Contract packers lift filled cartons off a line by hand, all day, and set them down to either side. They need a six-axis arm with a vacuum gripper, on a pedestal, with the short conveyor that brings each carton to it. They run the machine and repair it themselves, so a fitter with hand tools must be able to change motors and belts on site.

Cartons are 320 long (along the line), 185 wide and 65 high, of porous board. The hall is indoors and full of board dust. No cable or hose may hang outside the arm between base and tool flange. In a power cut the arm must stay put and keep its carton. If the controls fail, something must still stop the waist at full speed and load. Other tools are fitted at times.

A separate cabinet supplies the servo power, 24 V and control; the site has air at 6 bar.

The maker has machining, sheet-metal, welding, printing and assembly shops, and regular suppliers of castings, forgings, mouldings, extrusions, gears, springs, electronics, drives and coatings.

| Target or limit | Value |
|---|---|
| Built a year | 400 |
| Payload at the flange, gripper included | 7 kg |
| Heaviest carton | 5 kg |
| Reach, waist axis to wrist centre | 915 mm |
| Line's centre from waist axis | 795 mm |
| Carton's underside above floor | 715 mm, adjustable by 10 either way |
| Waist swing each way from the line, arm in any position | 120° |
| Waist speed | 300°/s |
| Repeatability | 0.05 mm |
| Tool flange | ISO 9409-1-31.5-4-M5 |
| Axis motors, together | 2,200 W at 200 V |
| Pedestal on the floor | 500 × 500 mm |
| Conveyor length | 1,200 mm |
| Mass of everything | 150 kg |

## Design

**Getting to the carton**

I start at the pick point. The carton's top is 782 mm above the floor, and wrist and gripper take 142 mm more, so the wrist centre works at about 924. I put the shoulder axis 50 ahead of the waist and 345 above the arm's foot. The upper arm is 420 long, and the forearm runs 445 forward and 45 up from the elbow. Stretched, that is 50 + 420 + √(445² + 45²) = 917 mm.

Could the arm stand on the floor? The wrist would then be 745 ahead of the shoulder axis and 579 above it, 944 mm away, and the arm has 867. On an 850 mm pedestal the distance is 793 mm, with room to lift.

**Torque**

The worst case is the arm held out level, with the load's centre 90 mm beyond the flange. With estimated masses, J2 sees (13.3 × 0.2 + 3.8 × 0.42 + 5.2 × 0.67 + 2.2 × 0.87 + 7 × 1.04) × 9.81 ≈ 166 N m. A 750 W motor at 3,000 rpm gives 2.39 N m; through 100:1 at about 75% efficiency I rate the axis at 175. J3 needs about 65 N m, and 400 W through 80:1 gives 76.

Only 9 N m are left at J2, which settles the materials. Upper arm, elbow, forearm and wrist are A356 aluminium; iron would weigh 2.7 times as much. Base and shoulder load no joint beyond the waist, so they are cast iron for its stiffness, and I accept the weight.

All six reducers are strain wave units, for low backlash. J1, J4 and J6 hang on the reducer's own crossed roller bearing. J2, J3 and J5 sit in forks with a ball bearing opposite, so slim reducers serve there. The trunnion shoulders at J2 and J3 stand 2 mm clear of their bearings, so that the reducer alone locates the link endways.

J6 is the awkward one. A 100 W motor is 95 mm long behind its flange. In line with the tool it would either block the J5 axis, through which air and signals reach the tool, or push the flange from 80 to about 140 mm from J5. There 7 kg asks 68.7 × 0.23 = 15.8 N m, and wrist and motor add more than the 0.4 that J5's rated 16.2 leaves. So the J5 and J6 motors lie across the forearm, and a belt and a pair of mitre gears at the wrist centre carry J6 round the corner. The load then asks 12 N m of J5, plus about 1 for the wrist. The price is a shimmed gear pair in grease, and a J6 that turns when J5 does, which the controller takes out.

At the rated speeds no motor passes its 6,000 rpm; J6 comes nearest, at 5,714.

**Everything inside**

Cables and hoses rise through the hollow J1 reducer, pass the J2 and J3 trunnions and go through J4. Swivels at each joint would be more parts to wear, so the bundle twists instead: 170° over 165 mm at J1 and 190° over 247 mm at J4. That is hard on cable, and its life has to be proved on a rig. Air and tool signals cross J6 in a rotary union with slip rings. Plug pairs behind the rear plate, in the elbow cap, under the forearm's port plate and in the forearm's rear end let each harness be made and changed as a unit. The port plate gives other tools a second air line and more signals, though their leads then run outside the arm. The buyer has to say whether the union's one air line and four circuits will do instead.

**Holding porous board**

One pad with a 100 mm mouth has 7,854 mm². At the 12 kPa of vacuum that I expect on porous board it holds 94 N, and a 5 kg carton lifted at 1 g needs 98. Two pads hold 188 N and steady a long carton as well. They span 295 mm of its 320, which leaves 12.5 at each end.

Each pad has its own ejector and vacuum switch. The valve is open at rest and is energised to let go, so a power cut keeps the grip, and every motor in the arm has a spring-applied brake. Loss of air does drop the carton. So it needs a receiver with a non-return valve, still to be sized, and an interlocked fence to keep people from under the load. The ejectors take 90 l/min, so each minute of a power cut asks for 45 l of receiver, falling from 6 bar to 4. Near 4 the pads pull less, and whether they still hold the carton has to be tested before the receiver is sized.

On the conveyor, a sensor sees the carton's front edge and the belts stop within 10 mm. Two narrow elastic belts carry the carton's edges at about 0.24 m/s. They need no tensioner, but changing one means taking off a side plate.

**Stopping the waist**

Stretched out with 7 kg at its flange, the arm has about 13.5 kg m² about J1. At 333°/s that is ½ × 13.5 × 5.81² = 228 J. A rigid stop would take this in a fraction of a millimetre, so I make the stop a friction brake. Two M8 screws clamp a slotted 42CrMo4 block in a pocket of the base: 2 × 29 kN × 2 faces × 0.18 = 21 kN, and 12 mm of slip would take 250 J. The motor and its gearing bring perhaps 80 J more, and a load centred 90 mm beyond the flange another 22, so after a full-speed blow the foot would reach the end of so short a pocket, at an estimated 29 kN or somewhat more. The slip is therefore 20 mm, for 420 J against these 330. Foot and slots are long enough for it, and the pocket ends in a lug on each side of the rear box, 24 mm proud of it. After a blow the block is inspected and set back.

The upper of the two faces is not sure. It drags each screw's head sideways with 0.18 × 29 = 5.2 kN, and over 13.6 mm of foot and washer that bends the shank with about 35 N m. This is some 1,100 MPa on top of 790 from the clamping, and class 12.9 yields at about 1,100. The lower face alone would take 209 J and leave 121 for the pocket's end, half as much again as the 80 behind those 29 kN. How to keep that drag off the screws has to be worked out.

I size the pedestal for those 29 kN all the same, in case the friction falls short. 29 kN at 0.12 m puts about 4.6 kN sideways on each leg's head. Over the 646 mm between rails, an 80 × 80 × 4 tube sees about 71 MPa. A 40 × 3 tube would pass 300, beyond the yield of S235. The frame is welded from sawn tube, and its 25 mm top is faced to 24 afterwards, since welding pulls it out of flat.

**Making 400 a year**

The links are hollow, with bearing seats that face several ways. Sand casting round a core suits them; die casting can't take a sand core. I give them walls of mostly 5 to 7 mm, 1.2° of draft and 2 mm of stock on machined faces. Covers are moulded ABS, 2.5 mm thick, on foam gaskets against the dust. Lids, motor plates and brackets are laser-cut. Pulleys, trunnions and shafts are turned. The conveyor stands on sawn slotted profile.

Motors, reducers, belts, bearings, mitre gears, union, ejectors and gearmotor are bought. Motors, reducers and union are made to order; the makers of the slim reducers and the union have yet to confirm them.

**Building and mending it**

The pedestal is anchored first, then the base with its J1 drive. Shoulder, upper arm and elbow follow, with the J2 and J3 reducers pushed in from outside; then the arm's harness, forearm, wrist, covers and tool. Motor plates have slots, so belts are tensioned by sliding the motor. The J1 belt is reached through the pedestal's top; it and the J4 belt come off over the unplugged harness. The J2 motor is the worst job: the near trunnion and its bearing have to come out first, and the bearing is pressed into the arm and set on the trunnion with retaining compound. That takes a puller and a press. Pressed on the trunnion and sliding in the arm, it would come out with the trunnion by the jacking screws, but then only its balls would hold the outer ring endways. How to hold that ring has to be worked out, and the added play and the wear of the aluminium seat have to be tested.

J2 and J3 lose their brake with motor or belt. Two hardened 5 mm pins therefore come with the arm, and lock both joints at zero, through the ears that the gauge pins use. There the upper arm stands upright, and the load asks about 65 N m of either joint: 1.0 kN on the J3 pin, 63 mm from its axis, or 53 MPa in shear. A joint whose drive is dead is brought there in a sling, with its brake released.

**Against the brief**

- Payload 7 kg: not shown yet. J2 needs 166 of its 175 N m, with only 5% in hand, on estimated masses and efficiency; the masses have to be worked out from the model and the efficiency tested before release.
- Carton 5 kg: open. With a gripper of about 1.2 kg the lips may add 0.8 at most, which is to be checked, and the grip on real board is to be tested. At 12 kPa a factor of 2 leaves 94 - 49 = 45 N, so the lift has to stay below 0.9 g.
- Reach: met, 917 mm. Line at 795: met.
- Carton's underside: met, 717 mm, with 15 either way at the feet.
- Waist swing: met by calculation. It is 170° each way, but about 125° with the upper arm more than 130° forward, where it would meet the lugs of the stop's pocket. The box alone would leave 135°; its corners stand 23° off its middle and those of the lugs 33°, which takes 10° of that. The 125° left are close to the 120° asked.
- Waist speed: met, 333°/s, with a bolted load. Missed with the heaviest carton: at 795 mm its 5 kg would pull 134 N sideways, and at a friction of 0.5 the pads hold only 0.5 × (188 - 49) ≈ 70 N. With it the waist has to stay below about 135°/s, and lower still while it speeds up or brakes: a factor of 2 on the grip leaves 0.5 × (94 - 49) ≈ 22 N, and at 240 the carton slips. For 300 the gripper needs lips round the carton's sides. Their gap and depth have to be worked out from the spread of the cartons' size and from how close together they are set down, which the buyer has to say.
- Repeatability, and running in board dust: to be tested.
- Flange: met, four M5 on a 31.5 mm circle, pilot 40 and recess 20. Motors: met, 2,200 W.
- Pedestal: met, 430 mm square. Conveyor: met, 1,062 mm.
- Mass: about 133 kg as drawn, an estimate. Receiver and lips may add 17 kg together; to be checked once the receiver is sized.
- Waist stop: not met as drawn. The upper face's drag would bend the screws past their yield, and without that face the stop takes 209 J of the 330. Once the screws are spared, its 420 J still rest on a friction of 0.18, which is to be tested. Missed with the upper arm more than 130° forward: there the arm itself strikes the pocket's lugs, before the stop is reached. J2's front buffer has to stand about 14 mm prouder, so that it ends J2's travel at 130°.
- Power cut: met for the arm, whose brakes hold, through their gearing, 320 N m against 166 at J2, 120 against 65 at J3 and 21 against 13 at J5; missed for the carton, which is kept only while the site's air lasts. The buyer has to say how long a cut the receiver must cover, and that sets its size.
- Cables inside: met with this gripper, but not for a tool that uses the port plate; their life is to be tested.
- Repair with hand tools: missed for the J2 motor, whose bearing takes a puller and a press; met for the other motors and the belts, though the conveyor's belts are slow.

Other limits remain. J5 passes 90° only with the pads turned across the forearm. With J4 rolled, J3 has to stay between -195° and +66°. The carton rests on only 7.5 mm of each belt and has no side guides, so the line has to deliver it centred. The buyer has to say how closely it can; if not within 3 mm, which leaves 4.5 on the belt, guides must be added. The first shoulder, upper arm and fork castings should be sectioned for shrinkage.

Receiver, lips, the two locking pins, a J2 bearing that comes out with hand tools, the prouder J2 buffer and a waist stop that spares its screws are not yet in the model that follows; all hold up its release. The fence alone would pass the 17 kg left under the mass limit, so the buyer has to say whether the site will put it up; the arm must not run before it stands.

design.py (build123d, millimetres) builds the pieces and their assembly, and ends with product, the parts list, where each made piece names the folder of its shop programs. Its other words: bodies: what moves as one, the first standing still; joins: how the copies of a body hold; joints: a tree, each at 0 in the pose drawn; couples: gears, screws, belts and cables; order: each copy with the way it comes from, and how far; show: about six seconds of the product at work; stands: false if it is held, hung or bolted down; mounted: what a wall, door or bench holds; carries: the load of its use; yearly: how many are made in a year; spec: the ratings, loads, sizes and flows of such a product; drives: what moves each axis; tools: tool points with their payload; harnesses: wires and cables with their ends, holds and runs, cut to length; tolerances: datums, sizes and fits that matter, by piece. Part 1 of 6:

FILE: design.py
"""Six-axis arm, 7 kg to 915 mm, with two vacuum pads, on a pedestal beside a twin-belt conveyor.

Each link is drawn in its own frame: origin on its joint, -x toward the tool (-z in the wrist), y across, -y the near side.
"""
import math
from collections import defaultdict
from functools import cache
from typing import NamedTuple

from build123d import *


UP, DOWN, REAR, FRONT, FAR, NEAR = (0, 0, 1), (0, 0, -1), (1, 0, 0), (-1, 0, 0), (0, 1, 0), (0, -1, 0)
SIDES = (-1, 1)
PITCH = {3: 0.5, 4: 0.7, 5: 0.8, 6: 1.0, 8: 1.25, 10: 1.5}
CLEARANCE = {3: 3.4, 4: 4.5, 5: 5.5, 6: 6.6, 8: 9, 10: 11}
CAP_HEAD = {3: (5.5, 2.5), 4: (7, 3), 5: (8.5, 4), 6: (10, 5), 8: (13, 6), 10: (16, 8)}  # across, key
BUTTON_HEAD = {3: (5.7, 2), 4: (7.6, 2.5), 5: (9.5, 3), 6: (10.5, 4)}
WASHERS = {"washer": {4: (9, 0.8), 5: (10, 1), 8: (16, 1.6)}, "toothed washer": {4: (8, 0.8)}, "sealing washer": {4: (8, 1)}}  # captive ones: across, thick
DRAFT = math.tan(math.radians(1.2))  # castings, from the parting at y = 0
STOCK = 2  # on cast faces that are machined
WALL, HEAVY_WALL, CORE_R = 5, 7, 3  # castings
LEAD = 0.5  # lead-in chamfer of fits
TIGHT, PRESS = 0.02, 0.03  # interference of outer rings and dowels; of pressed-in air cartridges
DRILL_POINT = math.tan(math.radians(20))
DOWELS, DOWEL_PLAY = {3: ("Small dowel", 8), 5: ("Dowel", 10)}, 0.05  # each is pressed into a link on the bench, and slides into its reducer's output
ZERO_W, ZERO_L, ZERO_DEPTH = 3, 14, 1.5  # at the zero of J4, J5 or J6 a 3 mm gauge lies in the notches of both its links
ZERO_PIN, ZERO_PIN_DEPTH, ZERO_EAR, ZERO_EAR_T = 5, 7, 8.5, 8  # at that of J1, J2 or J3 a gauge pin passes an ear of one link into a reamed hole of the other


def at(point, way=UP, x_way=None):
    """A place whose z axis points along way."""
    return Location(Plane(point, x_way or (FAR if abs(way[0]) > 0.99 else REAR), way))


def circle(place, d, count, start=0):
    """Places on a bolt circle round place."""
    return [place * Rot(0, 0, start + 360 * k / count) * Pos(d / 2, 0, 0) for k in range(count)]


def spots(places):
    return [(p.position.X, p.position.Y) for p in places]


FLIP = Rot(180, 0, 0)


class Screws(NamedTuple):
    """A set of like screws. Each seat lies under a head, with z away from the work."""
    kind: str
    d: int
    length: int
    grip: float  # from the head to the tapped face
    seats: list
    through: float = 0  # thickness of the tapped wall, if the thread passes it
    lock: str = ""  # cap and set screws get thread lock if nothing is said; it cracks ABS, so those of covers have a nylon patch
    washer: str = ""  # captive under the head, and part of the grip

    @property
    def name(self):
        lock = self.lock or "thread lock" * (self.kind != "Button")
        extras = " and ".join(filter(None, (self.washer, lock)))
        return f"{self.kind} screw M{self.d}x{self.length}" + f" with {extras}" * bool(extras)

    @property
    def mouths(self):
        return [seat * Pos(0, 0, -self.grip) for seat in self.seats]

    @property
    def tap_depth(self):
        return self.through + 2.2 * PITCH[self.d] if self.through else math.ceil(self.length - self.grip + 1.5 * PITCH[self.d])

    @property
    def drill_depth(self):
        return self.tap_depth + 2 * PITCH[self.d]

    def moved(self, place):
        return self._replace(seats=[place * seat for seat in self.seats])

    def seen_from(self, place):
        return self.moved(place.inverse())


class Bore(NamedTuple):
    """A machined round hole; place is its mouth."""
    name: str
    place: Location
    d: float
    depth: float
    fit: bool = False  # finished to a fit, with a lead-in


class Motor(NamedTuple):
    """AC servo: flange face at z = 0, shaft toward +z."""
    watts: int
    frame: int
    corners: int
    pilot: int
    pcd: int
    screw: int
    shaft: int
    shaft_length: int
    flange: int
    body: int
    cap: int
    cap_length: int
    brake: float
    grams: int
    box: bool = True  # the sockets open toward +x from a box on +y; without it they open backward from the rear face

    def screws(self, length, plate):
        return Screws("Cap", self.screw, length, self.flange, circle(Pos(0, 0, -self.flange) * FLIP, self.pcd, 2 if self.frame == 40 else 4, 45), plate)


class Reducer(NamedTuple):
    """Strain wave unit with crossed roller bearing and seals: output face at z = 0, input toward +z."""
    size: int
    ratio: int
    d: float
    pilot: float
    rear: float
    seat: float  # z of the flange's output side
    flange: float
    length: float
    bolts: tuple  # count, thread, circle
    output: float
    output_bolts: tuple
    shaft: float
    bore: float
    shaft_z: tuple
    grams: tuple  # circular spline, flexspline, wave generator
    dowel: int
    dowel_x: float
    roller: float = 1.5  # depth of the raceways
    nose: float = 2.5  # z of the housing's face
    dowel_tight: float = TIGHT  # in the link; grey iron bears half as much

    @property
    def dowel_seat(self):
        return self.dowel - self.dowel_tight

    @property
    def dowel_mouth(self):
        """Where the output's dowel enters the link."""
        return Pos(self.dowel_x, 0)

    def housing_screws(self, length, from_output=False, over=0, through=0):
        count, d, pcd = self.bolts
        place = Pos(0, 0, self.seat - over) * FLIP if from_output else Pos(0, 0, self.seat + self.flange)
        return Screws("Cap", d, length, self.flange + over, circle(place, pcd, count, 180 / count), through)

    def output_screws(self, length, wall):
        count, d, pcd = self.output_bolts
        return Screws("Cap", d, length, wall, circle(Pos(0, 0, -wall) * FLIP, pcd, count, 180 / count))


class Pulley(NamedTuple):
    """HTD pulley: flange from z = 0 to 1, teeth above it, hub below. A key drives it."""
    teeth: int
    pitch: int
    width: int
    bore: int
    set_d: int
    set_length: int
    hub: int = 0

    @property
    def r(self):
        return self.teeth * self.pitch / math.tau - HTD[self.pitch][0]

    @property
    def set_seat(self):
        return set_seat(self.bore, self.set_length, -self.hub / 2 if self.hub else 1 + self.width / 2)


def set_seat(bore, length, z):
    """The outer end of the set screw that holds a hub endways. It bears on the key, or on a hollow shaft's flat opposite the key."""
    if bore >= HOLLOW:
        return at((FLAT - bore / 2 - length, 0, z), FRONT)
    return at((bore / 2 + KEYS[bore][1] + length, 0, z), REAR)


HTD = {3: (0.38, 1, 1.3, 0.3, 1.2), 5: (0.57, 1.6, 2.2, 0.55, 1.7)}  # pitch line over the tips, groove radius, groove depth, tip radius, belt back
KEYS = {8: (3, 1.2), 10: (3, 1.2), 14: (5, 2), 19: (6, 2.5), 20: (3, 1.2), 25: (3, 1.2), 30: (3, 1.2), 42: (3, 1.2)}  # DIN 6885 keys by shaft: width, height over the shaft; 8 takes 3, as on servo motors
KEY_L, HOLLOW = 8, 20  # length of the loose keys; shafts from this size on are hollow, and take a small key
FLAT = 0.5  # depth of the flats under set screws
LIP, LIP_SQUEEZE = 2, 0.35  # section of the oil seal at a reducer's output
REGISTER = 2  # depth of the recess that takes a reducer's output

PEDESTAL_H = 850
J2_X, J2_Z, UPPER_L, ELBOW_RISE, FORE_L, FLANGE_Z = -50, 345, 420, 45, 445, -80
POSE = {"J1": 0, "J2": 50, "J3": -42, "J4": 0, "J5": 82, "J6": 0}
RANGE = {"J1": (-170, 170), "J2": (-100, 135), "J3": (-200, 70), "J4": (-190, 190), "J5": (-120, 120), "J6": (-360, 360)}
BASE = Pos(0, 0, PEDESTAL_H)
UPPER = BASE * Pos(J2_X, 0, J2_Z) * Rot(0, 90 - POSE["J2"], 0)
ELBOW = UPPER * Pos(-UPPER_L, 0, 0) * Rot(0, -90 - POSE["J3"], 0)
NECK = ELBOW * Pos(0, 0, ELBOW_RISE)
FORK = NECK * Pos(-FORE_L, 0, 0)
WRIST = FORK * Rot(0, 90 - POSE["J5"], 0)
PEDESTAL = Pos(10, 0, 0)
CONVEYOR = Pos(-795, 0, 0)

# Motors, reducers and the rotary union are built to the robot maker's order, with usual flanges and short shafts
# J1, J4 and J6 hang on the reducer's own bearing and have a catalogue unit's diameter; that of J4 is allowed 187 N m of tilt and sees 135 at most.
# J2, J3 and J5 lie in forks with a second bearing, so a thin-section crossed roller ring serves, in a nose with 12, 10 and 7.5 a side for it.
# Their gear sets (110, 85 and 60 across) lie in bodies of 116, 95 and 67: the circular spline is the body's rear part, and the housing screws pass through it.
# That of J3 is the high-torque type, 82 and 178 N m.
M750 = Motor(750, 80, 99, 70, 90, 5, 19, 25, 8, 96, 38, 18, 3.2, 2900, False)
M400 = Motor(400, 60, 80, 50, 70, 5, 14, 30, 7, 90, 38, 18, 1.5, 1600)
M100 = Motor(100, 40, 54, 30, 46, 4, 8, 25, 5, 77, 36, 18, 0.32, 650)
R1 = Reducer(32, 80, 142, 118, 96, 14, 8, 42, (12, 5, 131), 100, (12, 6, 78), 42, 36, (2, 60), (1390, 640, 670), 5, 39, dowel_tight=TIGHT / 2)
R2 = Reducer(32, 100, 116, 96, 92, 14, 35, 54, (12, 5, 106), 72, (12, 6, 54), 32, 19, (-10, 55), (1780, 400, 870), 5, 31, 2.5, 3)
R3 = Reducer(25, 80, 95, 78, 75, 18, 22, 45, (12, 4, 87), 58, (8, 6, 46), 14, 0, (2, 59), (960, 290, 380), 5, 23, 2.5, 3)
R4 = Reducer(20, 50, 90, 73, 70, 27, 6, 38, (12, 4, 82), 64, (8, 5, 48), 30, 21, (2, 53), (740, 310, 330), 5, 24)
R5 = Reducer(17, 50, 67, 55, 53, 21, 11, 37, (12, 3, 61), 40, (8, 4, 32), 25, 19, (2, 50), (350, 100, 180), 3, 16, 2, 3)
R6 = Reducer(14, 50, 74, 60, 56, 10, 5, 28, (8, 3, 67), 54, (8, 3, 47), 20, 14, (2, 49), (310, 190, 100), 3, -23.5)
PULLEYS = {
    "J1 reducer pulley": Pulley(36, 5, 14, R1.shaft, 4, 5),
    "J1 motor pulley": Pulley(36, 5, 14, M750.shaft, 4, 8),
    "J3 pulley": Pulley(30, 5, 11, M400.shaft, 4, 8),
    "J4 reducer pulley": Pulley(44, 3, 10, R4.shaft, 3, 4),
    "Wrist reducer pulley": Pulley(40, 3, 10, R5.shaft, 3, 5),
    "Small pulley": Pulley(30, 3, 10, M100.shaft, 3, 4, 7),
    "J6 pulley": Pulley(34, 3, 10, 8, 3, 5),
}
BEARINGS = {"6816": (80, 100, 10), "6813": (65, 85, 10), "6806": (30, 42, 7), "6900": (10, 22, 6), "688": (8, 16, 5)}
BEARING_FLANGES = {"688": (18, 1.1)}  # F688: across, thick. The flanges bear on the inner faces of the conveyor's side plates, and hold its shafts endways

# Covers. An outline runs anticlockwise round discs (x, z, radius, radius of the arc to the next: 0 straight, under 0 hollow).
SKIN, COVER_DRAFT, COVER_EDGE, EAR, EAR_HOLE, NOTCH_R = 2.5, math.tan(math.radians(3)), 5, 3, 3.7, 3.4
GASKET, GASKET_SET, EAR_FOOT = 1.5, 1, 6  # closed-cell foam, free and squeezed; a foot under each screw sets the gap and bears 0.2 N m
RIM_IN, RIM_BOSS = 4.5, 4.5  # rim screws from the edge, and their bosses' radius
PLUG_D, PLUG_SINK, INSERT_D, INSERT_L = 11, 2.2, 5, 4  # blanked M4 points for accessories

FOOT, FOOT_H, FOOT_R, FOOT_HOLES = 188, 15, 12, 160
FOOT_RELIEF = (140, 2)  # length and depth of the gap under the foot, between its bolts
BARREL = [(93.5, -8), (93.5, 16), (92, 21), (97, 181), (103, 187.5), (103, 189), (96, 190), (96, 202)]  # radius, z
BASE_TOP, BASE_FLOOR, BASE_SILL, BASE_DECK = 193, 7, 13, 164
BOX_END, BOX_Z, BOX_HALF, BOX_FLARE = 161, (5, 189), (60, 69), (91, 141)
HATCH_R, HATCH_END, HATCH_HALF = 76, 108, 50  # opening underneath
LID_R, LID_END, LID_HALF, LID_T, BOTTOM_T = 87, 120, 56, 2, 3
# The J1 stop is a friction brake. Two M8 of class 12.9, set dry to 29 kN each, clamp its slotted foot on two faces, so that it slips at 21 kN.
# Its 20 mm of travel take 420 J, but only 209 if the screws bend and the upper face is lost; the stretched arm with 7 kg and its drive bring 330 J at full speed, and the shoulder's lug bears 39 kN. After a blow it is set back
STOP_X, STOP_Z, STOP = 124.5, 171, (16, 14, 32)
STOP_FOOT, STOP_FOOT_H, STOP_ROOT, STOP_HOLES, STOP_SLIP, STOP_WASHER = (24, 128), 12, 2, 74, 20, WASHERS["washer"][8][1]
POCKET_LUGS, POCKET_HALF = ((STOP_X - 21, STOP_X + 21), (STOP_Z - 10, BOX_Z[1] - 2)), 93  # the ends of the stop's pocket stand out of the rear box
BUFFER_T, STOP_BUFFER, ARM_BUFFER = 5, (14, 12), (60, 12)  # 90 Shore A
J1_OUT = 196
J1_REDUCER = at((0, 0, J1_OUT), DOWN)
J1_MOTOR, J1_PLATE_T, J1_BELT_Z = at((64.5, 8, 127), UP, NEAR), 5, 139
J1_HOUSING_SCREWS = R1.housing_screws(16, from_output=True, through=10).moved(J1_REDUCER)
J1_OUTPUT_SCREWS = R1.output_screws(16, 8).moved(J1_REDUCER)
J1_PLATE_SCREWS = Screws("Cap", 5, 16, 6, [at((x, y, 126), DOWN) for x, y in ((30, -52), (0, 60), (-52, 30), (-52, -30))], washer="washer")
FOOT_SCREWS = Screws("Cap", 10, 30, 11, [at((x * FOOT_HOLES / 2, y * FOOT_HOLES / 2, 11)) for x in SIDES for y in SIDES], 25)
FOOT_DOWEL, FOOT_DOWELS = (8, 20), [Pos(62, -84), Pos(-84, 62)]  # the base fits one way only
LID_SCREWS = Screws("Button", 3, 8, BOTTOM_T, [at((x, y, BASE_FLOOR - BOTTOM_T), DOWN) for x, y in ((-82, 0), (-41, 71), (-41, -71), (41, 71), (41, -71), (114, 40), (114, -40))], BASE_SILL - BASE_FLOOR)
STOP_AT = Pos(STOP_X, 0, STOP_Z)
STOP_SCREWS = Screws("Cap", 8, 30, STOP_FOOT_H + STOP_WASHER, [STOP_AT * Pos(0, s * STOP_HOLES / 2, STOP_FOOT_H + STOP_WASHER) for s in SIDES], 16, washer="washer")
J1_PIN = at((106, 0, BOX_Z[1]))
PANEL_T, PANEL = 3, (136, 180)
SPACER = (4.5, 7.2, -GASKET_SET, PANEL_T)  # clinched into the plate; it sets the gasket's gap
PANEL_AT = at((BOX_END + GASKET_SET, 0, sum(BOX_Z) / 2), REAR)  # the connector plate: its x is the base's y
PANEL_SPOTS = [(x * 61, y) for x in SIDES for y in (-82, 0, 82)]
PANEL_SCREWS = Screws("Button", 4, 10, PANEL_T + GASKET_SET, [PANEL_AT * Pos(x, y, PANEL_T) for x, y in PANEL_SPOTS])
FOOT_SEATS = [Bore("foot screw seat", seat * Pos(0, 0, 6), 18, 6) for seat in FOOT_SCREWS.seats]
BASE_BORES = [
    Bore("reducer flange", at((0, 0, BASE_TOP)), R1.d + 0.6, BASE_TOP - J1_OUT + R1.seat + R1.flange),
    Bore("reducer pilot", at((0, 0, J1_OUT - R1.seat - R1.flange)), R1.rear, 11, True),
    *[Bore("motor plate seat", mouth * Pos(0, 0, STOCK), 16, STOCK) for mouth in J1_PLATE_SCREWS.mouths],
]

# Shoulder
RING_R, RING_Z, DECK_Z, DECK_HOLE, DECK_LID = 108, (194, 208, 213), 246, 96, 112
DOME = [(210, -4, 100, 100), (231, 10, 80, 97), (DECK_Z + STOCK, 12, 71, 94)]  # z, centre x, half length, half width
CHEEK = [(-60.5, 211, 8, 0), (61, 211, 8, 283), (J2_X, J2_Z, 68, -138)]
CHEEK_IN, CHEEK_OUT, CHEEK_FAR, CHEEK_COVER_H = 78, 104, 128, 23  # the far side of each fork holds a reducer, and is the wider
CHEEK_SCOOP = ((-185, 190), [(171, 1.2), (148, -8), (105, -12)])  # centre; radius, height over the cover's face
STOP_LUG, LUG_HALF = [(-123, 188, 3, 0), (-100, 188, 3, 0), (-106, 207, 3, 0), (-122, 199, 4, 0)], 12
LUG_ROOT, LUG_ROOT_HALF = [(-110.5, 188, 3, 0), (-98, 188, 3, 0), (-101, 207, 3, 0), (-109.5, 203, 4, 0)], 20
DECK_STEPS, DECK_STEP_HALF = [(57.5, DECK_Z - 2), (71, DECK_Z - 6)], 72  # from x, height: the rear buffer's seat, and room for the arm behind it
GUSSET = [(50, 212, 8, 0), (80, 212, 8, 0), (66, 250, 14, 70), (46, 279, 10, 0)]
J2_OUT, WAIST_SEAT = 74, 35
J2_REDUCER = at((J2_X, J2_OUT, J2_Z), FAR)
J2_SEAT = J2_OUT + R2.seat
J2_HOUSING_SCREWS = R2.housing_screws(45, through=J2_SEAT - CHEEK_IN).moved(J2_REDUCER)
TRUNNION_T, TRUNNION_PLAY = 4, 0.12  # a trunnion settles on its bearing before its screws are tightened, and so does not fight the reducer's
TRUNNION_FLOAT = 2  # its shoulder stands this clear of the inner ring, against 1.4 of summed tolerance: the reducer alone locates the link endways
J2_TRUNNION, J2_NEAR_PILOT = at((J2_X, -J2_SEAT, J2_Z), NEAR), 101  # the J2 motor goes in through this bore
J2_TRUNNION_SCREWS = Screws("Cap", 4, 12, TRUNNION_T, circle(J2_TRUNNION * Pos(0, 0, TRUNNION_T), 109, 6, 30), J2_SEAT - CHEEK_IN)
JOURNAL_PLAY = 0.02  # the support bearings' inner rings slide on and are set with retaining compound, so that no press passes through the balls
J2_PIN_R = 73
J1_EAR, J2_EAR = at((J1_PIN.position.X, 0, RING_Z[0]), DOWN), at((J2_X, CHEEK_IN + ZERO_EAR_T, J2_Z + J2_PIN_R), FAR)
J1_EAR_T = 21
DECK_SCREWS = Screws("Button", 3, 8, LID_T, circle(at((0, 0, DECK_Z + LID_T)), 104, 6, 30), 6)

# Cable bracket: a foot on z = 0 with two holes, and a tongue that hangs down beside it
BRACKET_T, BRACKET_FOOT, BRACKET_HOLES, BRACKET_REACH, BRACKET_DROP, BRACKET_TONGUE = 2, 22, 12, 8, 32, 8
AXIS_REACH = 36.5  # the brackets of J1 and J4 have an arm between foot and tongue, and hold the bundle on the axis


def bracket_screws(place, through=0):
    return Screws("Cap", 3, 8, BRACKET_T, [place * Pos(0, y * BRACKET_HOLES / 2, BRACKET_T) for y in SIDES], through)


WAIST_BRACKET, WAIST_LEDGE = at((-45, 0, 24), DOWN, FRONT), (20, 8)  # under a ledge of the base's front wall: its width and height
WAIST_BRACKET_SCREWS = bracket_screws(WAIST_BRACKET, WAIST_LEDGE[1])
BASE_BORES.append(Bore("bracket seat", WAIST_BRACKET * Pos(0, 0, 3), 28, 3))
SHOULDER_BRACKET = at((22, -J2_SEAT, 226), NEAR)
SHOULDER_BRACKET_SCREWS = bracket_screws(SHOULDER_BRACKET, J2_SEAT - CHEEK_IN)
TOOTHED_D, TOOTHED_T = WASHERS["toothed washer"][4]  # lock washer of the earth points, as squeezed
SHOULDER_EARTH = Screws("Button", 4, 6, TOOTHED_T, [at((-48, -J2_SEAT - TOOTHED_T, 228), NEAR)], washer="toothed washer")
TOOLING_D, TOOLING_HOLES = 5, [place for a in (-25, 25) for place in circle(at((0, 0, RING_Z[0]), DOWN), 202, 2, a)]
SHOULDER_BORES = [
    Bore("output register", at((0, 0, RING_Z[0]), DOWN), R1.output, REGISTER, True),
    Bore("lid seat", at((0, 0, DECK_Z + 2)), DECK_LID + 1, 2),
    Bore("screw floor", at((0, 0, J1_OUT + 11)), 90, 3),
    Bore("tube seat", at((0, 0, J1_OUT + 8)), WAIST_SEAT, 9, True),
    *[Bore("flange seat", at((J2_X, s * y, J2_Z), (0, s, 0)), R2.d + 0.6, y - J2_SEAT) for s, y in zip(SIDES, (CHEEK_OUT, CHEEK_FAR))],
    *[Bore("pilot", at((J2_X, s * J2_SEAT, J2_Z), (0, s, 0)), d, 11, True) for s, d in zip(SIDES, (J2_NEAR_PILOT, R2.pilot))],
    Bore("bracket seat", SHOULDER_BRACKET * Pos(0, 0, 3), 28, 3),
    Bore("earth seat", SHOULDER_EARTH.mouths[0] * Pos(0, 0, STOCK), 16, STOCK),
]

# Upper arm
ARM = [(0, 0, 67, 3000), (-240, 16, 55.5, 0), (-72, -81, -40, 0)]
TINE = [(-240, 16, 57, 900), (-UPPER_L, 0, 57, -560)]
HUB_HALF, ARM_EDGE = 76, 12
GATE_FLAT = 66.5  # where the gate is milled off the hub
ARM_WAIST = [(40, 83), (56, 72), (72, 68), (143, 73.5), (172, HUB_HALF)]  # distance from the covers' lower centre, half width
TINE_IN, TINE_OUT, TINE_FAR, TINE_COVER_H = 58, 84, 94, 23
TINE_DIMPLE = (-351, 19)
CROTCH = [(-510, -90, 5, 0), (-262, -90, 5, 0), (-263, -46, 6, 0), (-258, -6, -30, 0), (-281, 105, 5, 0), (-510, 105, 5, 0)]
TINE_SCOOP = ((-190, -703), [(702, 1.2), (684, -7.5), (650, -15)])
HUB_PLATE_D, HUB_PLATE_Y, HUB_RING_Y = 115, 58, 46
HUB_WALL, HUB_LANDS, MOTOR_WAY = 12, 17, 42  # behind the J2 bearing three lands form its shoulder; the square motor passes between them
J2_OUTPUT = at((0, J2_OUT, 0), FAR)
J2_OUTPUT_SCREWS = R2.output_screws(16, 7).moved(J2_OUTPUT)
J2_MOTOR, J2_MOTOR_SCREWS = at((0, HUB_PLATE_Y, 0), FAR, FRONT), M750.screws(16, 0)
HUB_SCREWS = Screws("Cap", 5, 20, 10, [s for a in (-18, 0, 18) for s in circle(at((0, HUB_PLATE_Y + 10, 0), FAR), 102, 4, a)], HUB_PLATE_Y - HUB_RING_Y)
J3_OUT = 50
J3_REDUCER = at((-UPPER_L, J3_OUT, 0), FAR)
J3_SEAT = J3_OUT + R3.seat
J3_HOUSING_SCREWS = R3.housing_screws(30, through=J3_SEAT - TINE_IN).moved(J3_REDUCER)
J3_TRUNNION = at((-UPPER_L, -J3_SEAT, 0), NEAR)
J3_TRUNNION_SCREWS = Screws("Cap", 4, 12, TRUNNION_T, circle(J3_TRUNNION * Pos(0, 0, TRUNNION_T), R3.bolts[2], 6, 30), J3_SEAT - TINE_IN)
J3_MOTOR, J3_PLATE_T, J3_BELT_Y = at((-235, 79, 16), FAR), 5, 97
J3_PLATE_SCREWS = Screws("Cap", 5, 16, 6, [at((x, J3_MOTOR.position.Y + 6, z), FAR) for x, z in ((-257, -24), (-274, 48), (-226, 55))], washer="washer")
J3_MARK = (10, 62)  # on the elbow's flanks
J2_PIN, J3_EAR = at((-J2_PIN_R, HUB_HALF, 0), FAR), at((-UPPER_L - J3_MARK[1], TINE_IN + ZERO_EAR_T, J3_MARK[0]), FAR)
RAIL_AT, RAIL_HOLES, RAIL_L = at((-214, -56, 16), NEAR), 64, 70  # harness rail
RAIL_SCREWS = Screws("Cap", 4, 10, BRACKET_T, [RAIL_AT * Pos(0, y * RAIL_HOLES / 2, BRACKET_T) for y in SIDES], 9)
SADDLE_FLOOR, SADDLE_H = 2, 6
ARM_SADDLE = at((-312, -J3_SEAT, 26), NEAR)
ARM_SADDLE_SCREW = Screws("Button", 3, 6, SADDLE_FLOOR, [ARM_SADDLE * Pos(0, 0, SADDLE_FLOOR)])
ARM_LUG = at((-2, 12, 72.5), FAR)
ARM_PADS, ARM_PAD, ARM_PAD_HALF = [(-96, 64), (-96, -34)], 6, 75  # the casting's datum pads, in its rounded edges: places, half size, height
ARM_PLUGS = Screws("Set", 6, 6, 1, [at((-345, s * (TINE_IN + WALL + 1), -12), (0, s, 0)) for s in SIDES], WALL)  # close the tooling holes
UPPER_BORES = [
    Bore("hub plate seat", at((0, HUB_HALF, 0), FAR), HUB_PLATE_D, HUB_HALF - HUB_PLATE_Y, True),
    Bore("bearing seat", at((0, -HUB_HALF, 0), NEAR), BEARINGS["6816"][1] - TIGHT, BEARINGS["6816"][2], True),
    Bore("relief for the inner ring", at((0, BEARINGS["6816"][2] - HUB_HALF, 0), NEAR), 94, 1.5),
    *[Bore("way past the bosses", at((-UPPER_L, s * y, 0), (0, s, 0)), R3.d + 0.6, y - J3_SEAT - STOCK - 0.5) for s, y in zip(SIDES, (TINE_OUT, TINE_FAR))],
    *[Bore("flange seat", at((-UPPER_L, s * (J3_SEAT + STOCK + 0.5), 0), (0, s, 0)), R3.d + 0.6, STOCK + 0.5) for s in SIDES],
    *[Bore("pilot", at((-UPPER_L, s * J3_SEAT, 0), (0, s, 0)), R3.pilot, 11, True) for s in SIDES],
    *[Bore("seat", m * Pos(0, 0, STOCK), 16, STOCK) for m in J3_PLATE_SCREWS.mouths + ARM_SADDLE_SCREW.mouths],
]

# Elbow housing and cap
ELBOW_HALF, ELBOW_EDGE, ELBOW_FRONT, ELBOW_SEAM, ELBOW_Z = 56, 17, -94, 55, (-62, 100)
NOSE_LOW, NOSE_TAPER = -10, [(-84, 54), (-59, ELBOW_HALF)]  # x and half width where the flanks draw in toward J4
BELLY = [(-48, -43, 19, 0), (90, -43, 19, 0), (90, 30, 19, 0), (-55, 30, 19, 300)]
CAP = [(10, -41.5, 20, 0), (77, -38.5, 20, 0), (66, 52, 45, 0), (10, 80, 20, 0)]
CAP_TAPER = math.tan(math.radians(6))
CAP_SPOTS = [(s * y, z) for s in SIDES for y, z in ((46, 89.5), (50.5, 25), (46, -51))]
CAP_SCREWS = Screws("Cap", 3, 10, EAR + GASKET_SET, [at((ELBOW_SEAM + GASKET_SET + EAR, y, z), REAR) for y, z in CAP_SPOTS], lock="nylon patch")
J3_OUTPUT = at((0, J3_OUT, 0), FAR)
J3_OUTPUT_SCREWS = R3.output_screws(16, 7).moved(J3_OUTPUT)
J3_PIN = at((J3_MARK[0], ELBOW_HALF + 0.5, J3_MARK[1]), FAR)
J4_OUT, BULKHEAD, CORNER_POCKETS = -101, 8, (115, 15)  # circle and size of the pockets that core out the corners round the reducer
J4_REDUCER = at((J4_OUT, 0, ELBOW_RISE), REAR)
J4_SEAT = J4_OUT + R4.seat + R4.flange
J4_HOUSING_SCREWS = R4.housing_screws(14, from_output=True, through=BULKHEAD).moved(J4_REDUCER)
J4_MOTOR, SMALL_PLATE_T, J4_BELT_X = at((-35, 0, -30), FRONT, NEAR), 4, -58.5
J4_PLATE_SCREWS = Screws("Cap", 5, 16, SMALL_PLATE_T + 1, [at((-34, y, z), REAR) for y, z in ((-27, -30), (27, -40), (27, -18))], washer="washer")
ELBOW_BRACKETS = {"Cable bracket": at((ELBOW_SEAM, 44, 5), REAR), "Axis bracket": at((ELBOW_SEAM, -44, ELBOW_RISE), REAR, NEAR)}
ELBOW_PAD = 8
ELBOW_BRACKET_SCREWS = [bracket_screws(place, ELBOW_PAD) for place in ELBOW_BRACKETS.values()]
ELBOW_EARTH = Screws("Button", 4, 8, TOOTHED_T, [at((ELBOW_SEAM + TOOTHED_T, 44, 60), REAR)], 8, washer="toothed washer")
ELBOW_ZERO = at((ELBOW_FRONT, 0, ELBOW_RISE + 54), FRONT, UP)
ELBOW_BORES = [
    Bore("reducer room", at((0, ELBOW_HALF, 0), FAR), R3.pilot + 4, ELBOW_HALF - J3_OUT - REGISTER),
    Bore("output register", J3_OUTPUT * Pos(0, 0, REGISTER), R3.output, REGISTER, True),
    Bore("bearing seat", at((0, -ELBOW_HALF, 0), NEAR), BEARINGS["6813"][1] - TIGHT, BEARINGS["6813"][2], True),
    Bore("screw floor", at((0, J3_OUT - 10, 0), NEAR), 62, 3),
    Bore("reducer flange", at((ELBOW_FRONT, 0, ELBOW_RISE), FRONT), R4.d + 0.6, J4_SEAT - ELBOW_FRONT),
    Bore("reducer pilot", at((J4_SEAT, 0, ELBOW_RISE), FRONT), R4.rear, BULKHEAD + 1, True),
    *[Bore("motor plate seat", mouth * Pos(0, 0, STOCK), 16, STOCK) for mouth in J4_PLATE_SCREWS.mouths],
]

# Forearm neck
NECK_X, NECK_HALF, NECK_CORNER, SPIGOT, SPIGOT_L = (-196, -95), 56, 38.5, 64, 3
MARK_L, MARK_H, MARK_HALF = 9, 2.5, 6  # the raised marks at both ends of the neck
J4_OUTPUT = at((J4_OUT, 0, 0), REAR)
J4_OUTPUT_SCREWS = R4.output_screws(16, 7).moved(J4_OUTPUT)
TUBE_D, TUBE_BORE, TUBE_L = 20, 18, 63  # cable tube of J4
NECK_WALL, NECK_FLOOR, NECK_BOSS = 8, J4_OUT - 9, 88  # the rear wall's boss carries the forearm's whole moment
NECK_DOWEL, NECK_ZERO = at((NECK_X[0], 0, 40), FRONT), at((NECK_X[1], 0, ELBOW_ZERO.position.Z - ELBOW_RISE), REAR, UP)
NECK_BORES = [
    Bore("reducer room", at((NECK_X[1], 0, 0), REAR), R4.pilot + 1, NECK_X[1] - J4_OUT - REGISTER),
    Bore("output register", J4_OUTPUT * Pos(0, 0, REGISTER), R4.output, REGISTER, True),
    Bore("tube seat", J4_OUTPUT, TUBE_D, 10, True),
    Bore("fork register", at((NECK_X[0], 0, 0), FRONT), SPIGOT, 9, True),
    Bore("screw floor", at((NECK_FLOOR, 0, 0), FRONT), 59, J4_OUT - J4_OUTPUT_SCREWS.grip - NECK_FLOOR),
]

# Forearm fork
FORK_END = FORE_L + NECK_X[0]
FORE = [(0, 0, 42.5, 2200), (FORK_END + 20, -45, 9, 0), (FORK_END + 20, 45, 9, 2200)]
FORE_COVER = [(0, 0, 42.5, 2200), (FORK_END - 9, -45.2, 9, 0), (FORK_END - 9, 45.2, 9, 2200)]
FORK_PAD, FORK_IN, FORK_OUT, FORK_FAR, FORK_BORE, NOSE_X, NOSE_HALF, NOSE_WINDOW = 40, 47, 54, 62, 42, 78.5, 39, 34
FORE_ROOF, FORE_STEP = [(-60, 26), (118, 26), (184, 25), (260, 15)], 8  # x, height of the cover; its sunk panel
FORE_SWEEP = ((250, -50), (189, 85), (200, 93))  # the panel's edge: centre, half axes at its foot and at its crest
EYE = [(46, 0, 6, 0), (56, 0, 6, 0)]  # the opening through the forearm
FORK_SCREWS = Screws("Cap", 5, 16, 8, [at((FORK_END - 8, y * 27, z * 27), FRONT) for y in SIDES for z in SIDES], 8)
J5_OUT = 26
J5_REDUCER = at((0, J5_OUT, 0), FAR)
J5_SEAT = J5_OUT + R5.seat
J5_HOUSING_SCREWS = R5.housing_screws(16, through=J5_SEAT - FORK_PAD).moved(J5_REDUCER)
J5_OUTPUT_SCREWS = R5.output_screws(14, 6).moved(J5_REDUCER)
HOLDER_AT = at((0, -J5_SEAT, 0), NEAR)
HOLDER_SCREWS = Screws("Cap", 3, 10, TRUNNION_T, circle(HOLDER_AT * Pos(0, 0, TRUNNION_T), R5.bolts[2], 6, 30), J5_SEAT - FORK_PAD)
LEDGE_T, LEDGE_SINK, LEDGE_Z, WRIST_BELT_LIFT = 7, 12, 36.5, 16  # the motors' ledges lie under the covers' seats, and the belts over the ledges
J5_MOTOR, J6_MOTOR = at((112.4, FORK_FAR - LEDGE_SINK, 0), FAR), at((162, LEDGE_SINK - FORK_OUT, 0), NEAR)
WRIST_PLATE_SCREWS = Screws("Cap", 4, 12, SMALL_PLATE_T + 0.8, [Pos(0, y * LEDGE_Z, SMALL_PLATE_T + 0.8) for y in SIDES], LEDGE_T, washer="washer")
NOSE_SCREWS = Screws("Button", 3, 8, LID_T, [at((NOSE_X - LID_T, y * 22, z * 38), FRONT) for y in SIDES for z in SIDES], 6)
PORT_AT, PORT = at((130, 0, 54)), (44, 44)
PORT_SCREWS = Screws("Button", 3, 8, LID_T, [PORT_AT * Pos(x * 17.5, y * 17.5, LID_T) for x in SIDES for y in SIDES], 13)
FORK_WALL = 10.5  # the rear wall
FORK_BRACKET = at((FORK_END - FORK_WALL, -44, 0), FRONT, NEAR)
FORK_BRACKET_SCREWS = bracket_screws(FORK_BRACKET, FORK_WALL)
FORK_SADDLE = at((165, J5_MOTOR.position.Y, 34), FAR)
FORK_SADDLE_SCREW = Screws("Button", 3, 6, SADDLE_FLOOR, [FORK_SADDLE * Pos(0, 0, SADDLE_FLOOR)], LEDGE_T)
FORK_EARTH = Screws("Button", 4, 8, TOOTHED_T, [at((203, J6_MOTOR.position.Y - TOOTHED_T, 38), NEAR)], LEDGE_T, washer="toothed washer")
FORK_LEDGES = [WRIST_PLATE_SCREWS.moved(J5_MOTOR), WRIST_PLATE_SCREWS.moved(J6_MOTOR), FORK_SADDLE_SCREW, FORK_EARTH]
LEDGE_SEATS, LEDGE_HALF, LEDGE_LIP = [mouth for screws in FORK_LEDGES for mouth in screws.mouths], 9, 5  # each ledge is milled in one set-up with the J5 bore on its side
FORK_DOWEL, FORK_ZERO = Pos(FORE_L, 0) * NECK_DOWEL * FLIP, at((0, -FORK_PAD - 3.5, 40), UP, FAR)
SEAT_R, SEAT_Z, SEAT_Y = 6, (22, 32), 21  # the flats under the fork's screws
FORK_BORES = [
    *[Bore("flange seat", at((0, s * y, 0), (0, s, 0)), R5.d + 0.6, y - J5_SEAT) for s, y in zip(SIDES, (FORK_OUT, FORK_FAR))],
    *[Bore("pilot", at((0, s * J5_SEAT, 0), (0, s, 0)), R5.pilot, 8, True) for s in SIDES],
    Bore("port window", PORT_AT, 36, 14),
]

# Wrist and tool flange
WRIST_R, WRIST_HALF, COLLAR_D, COLLAR_Z, WRIST_RING_D, WRIST_RING_H = 41, 38, 92, (-53, -43.5), 90, 13
J6_REDUCER = at((0, 0, -68))
J6_HOUSING_SCREWS = R6.housing_screws(16, from_output=True, over=4.5).moved(J6_REDUCER)
J6_OUTPUT_SCREWS = R6.output_screws(10, 2.8).moved(J6_REDUCER)
CARRIER_AT, CARRIER_D, CARRIER_PILOT = at((0, -34, 0), NEAR), 52.5, 40  # pinion carrier
CARRIER_BEARING = 8.5  # the carrier is the trunnion of J5: its support bearing starts this far out, and floats like those of J2 and J3
CARRIER_SCREWS = Screws("Button", 3, 8, 3, circle(CARRIER_AT * Pos(0, 0, 3), 46.5, 4, 45), lock="thread lock")
UNION_Z, UNION_BODY, UNION_FLANGE, UNION_FLAT, UNION_D = 36, 28, 40, 9.5, 10  # rotary union: seat, stator, the flat with its ports, the rotor's stem
WRIST_TUBE_D, WRIST_TUBE_TAIL = 18, 51
GREASE_PLUG = Screws("Set", 6, 6, 0, [at((-WRIST_R, 0, 0), FRONT)], WALL + 1)
UNION_SCREWS = Screws("Button", 3, 8, 2, circle(at((0, 0, UNION_Z + 2)), 34, 2, 45), 7, lock="thread lock")
MITRE_TEETH, MITRE_FACE, MITRE_FLOOR, MITRE_BACK = 30, 6, 18.5, 27.5  # module 1; the bore's floor and the hub's back from the apex
MITRE_SHIM = 0.5  # behind each gear; chosen from 0.1 to 0.9 in steps of 0.05, to bring the apexes together and the backlash to 0.05 to 0.15
PINHOLE = 2  # across, and as deep
RING_PINHOLE = Rot(0, 0, 200) * at((WRIST_RING_D / 2, 0, COLLAR_Z[0] - WRIST_RING_H / 2), REAR)
FLANGE_D, FLANGE_PILOT, FLANGE_RECESS, FLANGE_PCD, FLANGE_STEP = 70, 40, 20, 31.5, 6  # ISO 9409-1-31.5-4-M5: pilot and recess are 6 long, and nothing stands in the recess
FLANGE_SHOULDER = FLANGE_Z + FLANGE_STEP
WRIST_ZERO, WRIST_ZERO_DEPTH = at((1 - WRIST_R, -WRIST_HALF, 0), NEAR, FRONT), 11
RING_ZERO, FLANGE_ZERO = (at((0.5 - FLANGE_D / 2, 0, z), DOWN, FRONT) for z in (COLLAR_Z[0] - WRIST_RING_H, FLANGE_SHOULDER))
FLANGE_ZERO_DEPTH = 8
WRIST_BORES = [
    Bore("reducer room", at((0, WRIST_HALF, 0), FAR), R5.pilot + 1, WRIST_HALF - J5_OUT - REGISTER),
    Bore("output register", J5_REDUCER * Pos(0, 0, REGISTER), R5.output, REGISTER, True),
    Bore("tube seat", J5_REDUCER, WRIST_TUBE_D, 10, True),
    Bore("carrier flange", CARRIER_AT * Pos(0, 0, 5), CARRIER_D + 0.6, 5),
    Bore("carrier pilot", CARRIER_AT, CARRIER_PILOT, 11, True),
    Bore("screw floor", at((0, J5_OUT - 9, 0), NEAR), 39.6, 3),
    Bore("reducer pilot", at((0, 0, COLLAR_Z[0]), DOWN), R6.rear, 14, True),
    Bore("union seat", at((0, 0, UNION_Z + 6)), UNION_FLANGE + 1, 6),
    Bore("union bore", at((0, 0, UNION_Z)), UNION_BODY, 8, True),
]

# Connector plate: places in its own frame
# Sockets: shell, flange, screw square, panel hole, angles of the keys, pins by ring, first ring. Keys and pins differ, so that no plug fits its neighbour
POWER_SOCKET, SIGNAL_SOCKET, ENCODER_SOCKET = (48, 56, 46, 42, (0,), (7, 14, 21), 11), (25, 32, 25, 20, (0,), (7, 12), 7), (25, 32, 25, 20, (70, 180, 290), (5, 11), 7)
POWER_AT, SIGNAL_AT, ENCODER_AT = Pos(0, -41, PANEL_T), *[Pos(s * 26, 14.5, PANEL_T) for s in SIDES]
AIR_AT, VALVE_AT, VALVE = Pos(-42, -10, PANEL_T), Pos(-42, -28, 0), (20, 52, 20)
INLET_COLLAR = 13.5  # it passes the plate, and its captive gasket seals on the valve
VENT_AT, VENT_D, VENT_DEPTH = VALVE_AT * Pos(0, -8.5), 5, 3  # the valve exhausts through the plate, midway between its screws
CELL_AT, CELL_D, CELL_L = Pos(46, -38, 0) * FLIP, 14.5, 50
BOARD, BOARD_T, BOARD_HOLES, STANDOFF_L = (104, 42), 1.6, (96, 34), 8
BOARD_AT = Pos(0, 55, PANEL_T - STANDOFF_L) * Rot(0, 180, 0)
BOARD_SCREWS = Screws("Button", 3, 5, BOARD_T, [Pos(x * BOARD_HOLES[0] / 2, y * BOARD_HOLES[1] / 2, BOARD_T) for x in SIDES for y in SIDES])
VALVE_SCREWS = Screws("Button", 3, 8, PANEL_T, [VALVE_AT * Pos(0, y, PANEL_T) for y in (3, -20)])
CELL_SCREW = Screws("Button", 3, 4, 1, [CELL_AT * Pos(-15, 0, 1)], PANEL_T)
EARTH_AT, EARTH_STUD, EARTH_NUT, STANDOFF_D = Pos(-34, -70) * FLIP, (4, 10), (7, 4), 4.2
CLINCH_HOLES = [(EARTH_AT, EARTH_STUD[0]), *[(Pos(*spot) * FLIP, SPACER[1]) for spot in PANEL_SPOTS], *[(Pos(*spot) * FLIP, STANDOFF_D) for spot in spots(BOARD_SCREWS.moved(BOARD_AT).seats)]]
PORT_SOCKET_AT, PORT_AIR_AT = Pos(0, -6, LID_T), Pos(0, 10, LID_T)
PORT_SOCKET_D, PORT_AIR_D = 16, 8


def socket_screws(socket, *where):
    half = socket[2] / 2
    return Screws("Button", 3, 6, 3, [place * Pos(x * half, y * half, 3) for place in where for x in SIDES for y in SIDES], PANEL_T)


SOCKET_SCREWS = [socket_screws(POWER_SOCKET, POWER_AT), socket_screws(SIGNAL_SOCKET, SIGNAL_AT, ENCODER_AT)]

# Vacuum tool, in the wrist's frame
BRIDGE, BRIDGE_Z, BRIDGE_COLLAR, BRIDGE_R, BRIDGE_WAIST = (136, 70), (-88, -78), 66, 6, (40, 22)  # the waist: where it lies, and its half width
GALLERY_Z, SPIGOT_TOP, TOOL_SPIGOT, ROTOR_END = -83.5, FLANGE_SHOULDER - 0.8, FLANGE_RECESS - 0.06, FLANGE_SHOULDER + 0.8
NIPPLE_D, NIPPLE_BORE, NIPPLE_Z = 4, 2.4, (-6, 11)  # it stands on the spigot and enters the rotor
PAD_D, PAD_H, PAD_CENTRES, PAD_TOP, PAD_ROOF, SEAL_D, SEAL_T = 120, 12, 175, -118, 8, 100, 12  # the lower half of a disc is white foam, which takes up 3 either way
PADS = [Rot(0, 0, a) * Pos(PAD_CENTRES / 2, 0, PAD_TOP) for a in (0, 180)]
# On each pad, with x outward: a stepped block of sole, two columns and post
COLUMN_H, BLOCK_SOLE, BLOCK_SOLE_H, BLOCK_R, BLOCK_ROOT = BRIDGE_Z[0] - PAD_TOP, ((-58, -12), (-20, 6)), 8, 2, 3.5
INNER_COLUMN, AIR_COLUMN = ((-58, -49), (-20, -11)), ((-34, -22), (4.5, 24))
PILLARS, PILLAR_AF, PILLAR_THREAD, PILLAR_STUD = [Pos(-25, -29), Pos(-11, 29)], 8, 5, 7
POST_TURN = -20
POST_AT = Rot(0, 0, POST_TURN)  # the jet runs along its x, from the air column to the silencer
POST_W, POST_H, POST_R, POST_STEP, POST_FLUTE, POST_PLATE_T, WEB = 28, 39, 3, 1, (3.5, 1.5), 5, (12, 26)
INLET_X, JET_Z, JET_D, JET_X, EXHAUST_X, SUCTION_D, RELIEF_WAY = -30, 20, 8, (-20, 4), 9, 5, (6.5, 4)  # air ways
INLET_AT, JET_AT = POST_AT * Pos(INLET_X, 0, COLUMN_H), POST_AT * at((0, 0, JET_Z), REAR)
SWITCH, SWITCH_AT = (29, 14, 18), Pos(-43.5, -3, BLOCK_SOLE_H)
VACUUM_WAYS = [Pos(), SWITCH_AT * Pos(0, 0, -BLOCK_SOLE_H)]  # from the pad to the ejector and to the switch
TOOL_SCREWS = Screws("Cap", 5, 12, 3, circle(at((0, 0, FLANGE_Z - 3), DOWN), FLANGE_PCD, 4, 45), 12)
DOWEL_AT = Pos(0, -FLANGE_PCD / 2, FLANGE_Z - 5)
# The union's leads leave a notch in its stem endways, within the stem's diameter, and so pass seal and bore ahead of it. They are then laid in an open slot of the flange
LEAD_SLOT, LEAD_SLOT_TOP, LEAD_NOTCH = 4, J6_REDUCER.position.Z - 2, 2.2
TOOL_LEADS = at((0, (UNION_D - LEAD_NOTCH) / 2, LEAD_SLOT_TOP + 1), DOWN)
UNION_SET_WAY = 4

UNION_SET = Screws("Set", 3, 8, 0, [at((UNION_D / 2 - FLAT + 8, 0, FLANGE_SHOULDER + 3), REAR)])  # bears on the flat of the union's rotor, which the flange's bore backs
GALLERY_WAYS = [Vector(x, y) / abs(x) for x, y in spots(pad * INLET_AT for pad in PADS)]
GALLERY_D, GALLERY_STEP = 4.2, (5, 14)  # it is drilled from each end, through the deepened core hole of its plug
GALLERY_PLUGS = Screws("Set", 6, 6, 0, [at(way * (BRIDGE[0] / 2 - LEAD) + (0, 0, GALLERY_Z), tuple(way), UP) for way in GALLERY_WAYS])
BLOCK_SCREWS = Screws("Cap", 4, 14, 5.5, [Pos(x, y, COLUMN_H + 5.5) for x, y in ((-53.5, -15.5), (-28, 19))])
PILLAR_SCREWS = Screws("Cap", PILLAR_THREAD, 12, 4.5, [place * Pos(0, 0, COLUMN_H + 4.5) for place in PILLARS])
PILLAR_STUDS = Screws("Set", PILLAR_THREAD, PILLAR_STUD, 0, PILLARS, PAD_ROOF)  # set in thread sealant
POST_SCREWS = Screws("Cap", 3, 8, 1.8, [POST_AT * Pos(x * 6, y * 9, POST_H + 1.8) for x in SIDES for y in SIDES])
RELIEF_THREAD = Screws("Set", 6, 7, 0, [Pos(0, 0, POST_H + POST_PLATE_T)], POST_PLATE_T)
SWITCH_THREAD = Screws("Set", 5, 5, 0, [SWITCH_AT], BLOCK_SOLE_H)
PAD_GRIP = PAD_ROOF + WASHERS["sealing washer"][4][1]  # these screws pass the vacuum chamber's roof
PAD_SCREWS = Screws("Cap", 4, 16, PAD_GRIP, [POST_AT * Pos(-7, s * 9, -PAD_GRIP) * FLIP for s in SIDES], washer="sealing washer")
PINHOLE_DEPTH, PAD_PINHOLES = 5, [Rot(0, 0, a) * at((PAD_D / 2, 0, -8), REAR) for a in (70, 160, 250, 340)]

TOP_PLATE = 25  # faced to TOP_T after welding
TOP, TOP_T, TUBE, TUBE_WALL, TUBE_R, SOLE, SOLE_T, SOLE_R, SOLE_SPAN = 350, TOP_PLATE - 1, 80, 4, 8, 120, 20, 20, 430
LEG_L, LEG_AT, RAIL_LENGTH = PEDESTAL_H - TOP_T - SOLE_T, (TOP - TUBE) / 2, TOP - 2 * TUBE
SLIM_RAIL = 60  # width of the front and rear top rails, between which the robot's bottom lid and J1 motor come down
SHIM, SHIM_STRIP = 0.8, (12, 100)  # a strip between panel and rail, of the gauge that takes up the frame's tolerance
SCREEN, SCREEN_T, SCREEN_LIP, SCREEN_OUT, SCREEN_HOLES = (186, LEG_L - 2 * (TUBE + SHIM)), 1.5, 22, 15, 80

PROFILE, POST_X, POST_Y, POST_Z, CROSS_Z = 30, 85, 350, (80, 650), (262, 456)
SIDE_X, SIDE_T, SHAFT_Y, SHAFT_Z, END_PLATE_T = POST_X + PROFILE / 2, 5, 500, 700, 15
WHEEL_D, WHEEL_W, BAND_X, BAND_W, BAND_T = 30, 14, 90, 10, 2
STRIP, STRIP_L, STRIP_LIP = (20, 12), 940, 1.2  # each belt runs in a track between two lips
GEARMOTOR = at((SIDE_X, 435, 638), REAR)
GEARMOTOR_SCREWS = Screws("Cap", 5, 14, SIDE_T + 1, circle(Pos(0, 0, SIDE_T + 1), 82, 4, 45), washer="washer")
END_PLATE_SCREWS = Screws("Button", 5, 25, END_PLATE_T, [Pos(s * 10.5, s * 10.5, -END_PLATE_T) * FLIP for s in SIDES])
STEM_TOP, STEM_BORE = 93, (10.5, 30)  # a foot's stem rises into the leg, and sets it 15 up or down
FOOT_THREAD = Screws("Set", 10, 0, 0, [Pos()], END_PLATE_T)
SIDE_BOLTS = [(s * POST_Y, z) for s in SIDES for z in (569, 631)]
STRIP_HOLES = [(y, SHAFT_Z + WHEEL_D / 2 - STRIP[1] / 2) for y in (-440, -150, 150, 440)]
GUARD_W, GUARD_H, GUARD_Z, GUARD_SLANT, GUARD_Y = 134, 35, (597, 640, 719), 13, 459
GUARD_HOLES = [(GUARD_Y + s * (GUARD_W / 2 + 8), 660) for s in SIDES]
GUARD_GAP = 2  # between its floor and the side plate
CARTON, BRAKING = (185, 320, 65), 10  # the belts stop this far after the carton's front edge has reached the sensor
SHAFT_STEP = 69
BEARING_X = SIDE_X - BEARING_FLANGES["688"][1]  # the inner faces of the shafts' bearings


# ---------------------------------------------------------------- features

def rod(place, d, z0, z1):
    return Solid.make_cylinder(d / 2, z1 - z0, Plane(place).offset(z0))


def block(xs, ys, zs):
    (x0, x1), (y0, y1), (z0, z1) = sorted(xs), sorted(ys), sorted(zs)
    return Solid.make_box(x1 - x0, y1 - y0, z1 - z0, Plane((x0, y0, z0)))


def turned(profile):
    """The solid that a closed (radius, z) profile sweeps about z."""
    return Solid.revolve(Face(Wire.make_polygon([(r, 0, z) for r, z in profile])), 360, Axis.Z)


def cut(*solids):
    add(list(solids), mode=Mode.SUBTRACT)


def tapped(*sets):
    """Tapped holes for these screws, with the drilled run-out under the thread."""
    holes = []
    for s in sets:
        r, core = s.d / 2, (s.d - PITCH[s.d]) / 2
        hole = turned([(0, 0.2), (r, 0.2), (r, -s.tap_depth), (core, -s.tap_depth), (core, -s.drill_depth), (0, -s.drill_depth - DRILL_POINT * core)])
        holes += [mouth * hole for mouth in s.mouths]
    cut(*holes)


def cleared(screws, counterbore=0):
    """Clearance holes for these screws, and room of that height over their seats."""
    r, head = CLEARANCE[screws.d] / 2, counterbore_d(screws.d) / 2
    top = [(0, counterbore), (head, counterbore), (head, 0), (r, 0)] if counterbore else [(0, 0), (r, 0)]
    cut(*[seat * turned([*top, (r, -screws.grip), (0, -screws.grip)]) for seat in screws.seats])


def counterbore_d(d):
    return CAP_HEAD[d][0] + 0.5


def bored(bores):
    for b in bores:
        r = b.d / 2
        mouth = [(r + LEAD, 0), (r, -LEAD)] if b.fit else [(r, 0)]
        cut(b.place * turned([(0, 0), *mouth, (r, -b.depth), (0, -b.depth)]))


def doweled(g, output, wall):
    """The reamed hole for the dowel that enters a reducer's output."""
    cut(rod(output * g.dowel_mouth, g.dowel_seat, -wall, 0))


def zero_notch(place, depth=ZERO_DEPTH):
    """Runs from place along its x, out over the edge."""
    cut(place * Solid.extrude(Face(outline([(0, 0, ZERO_W / 2, 0), (ZERO_L, 0, ZERO_W / 2, 0)])), (0, 0, -depth)))


def pin_hole(mouth, depth=ZERO_PIN_DEPTH):
    """The reamed hole for a gauge pin, with the drilled run-out under it."""
    r, core = ZERO_PIN / 2, ZERO_PIN / 2 - 0.1
    cut(mouth * turned([(0, 1), (r, 1), (r, -depth - 1), (core, -depth - 1), (core, DRILL_POINT * core - depth - 3), (0, -depth - 3)]))


def keyway(bore, z0, z1):
    width, height = KEYS[bore]
    cut(block((0, bore / 2 + height + 0.3), (-width / 2, width / 2), (z0, z1)))
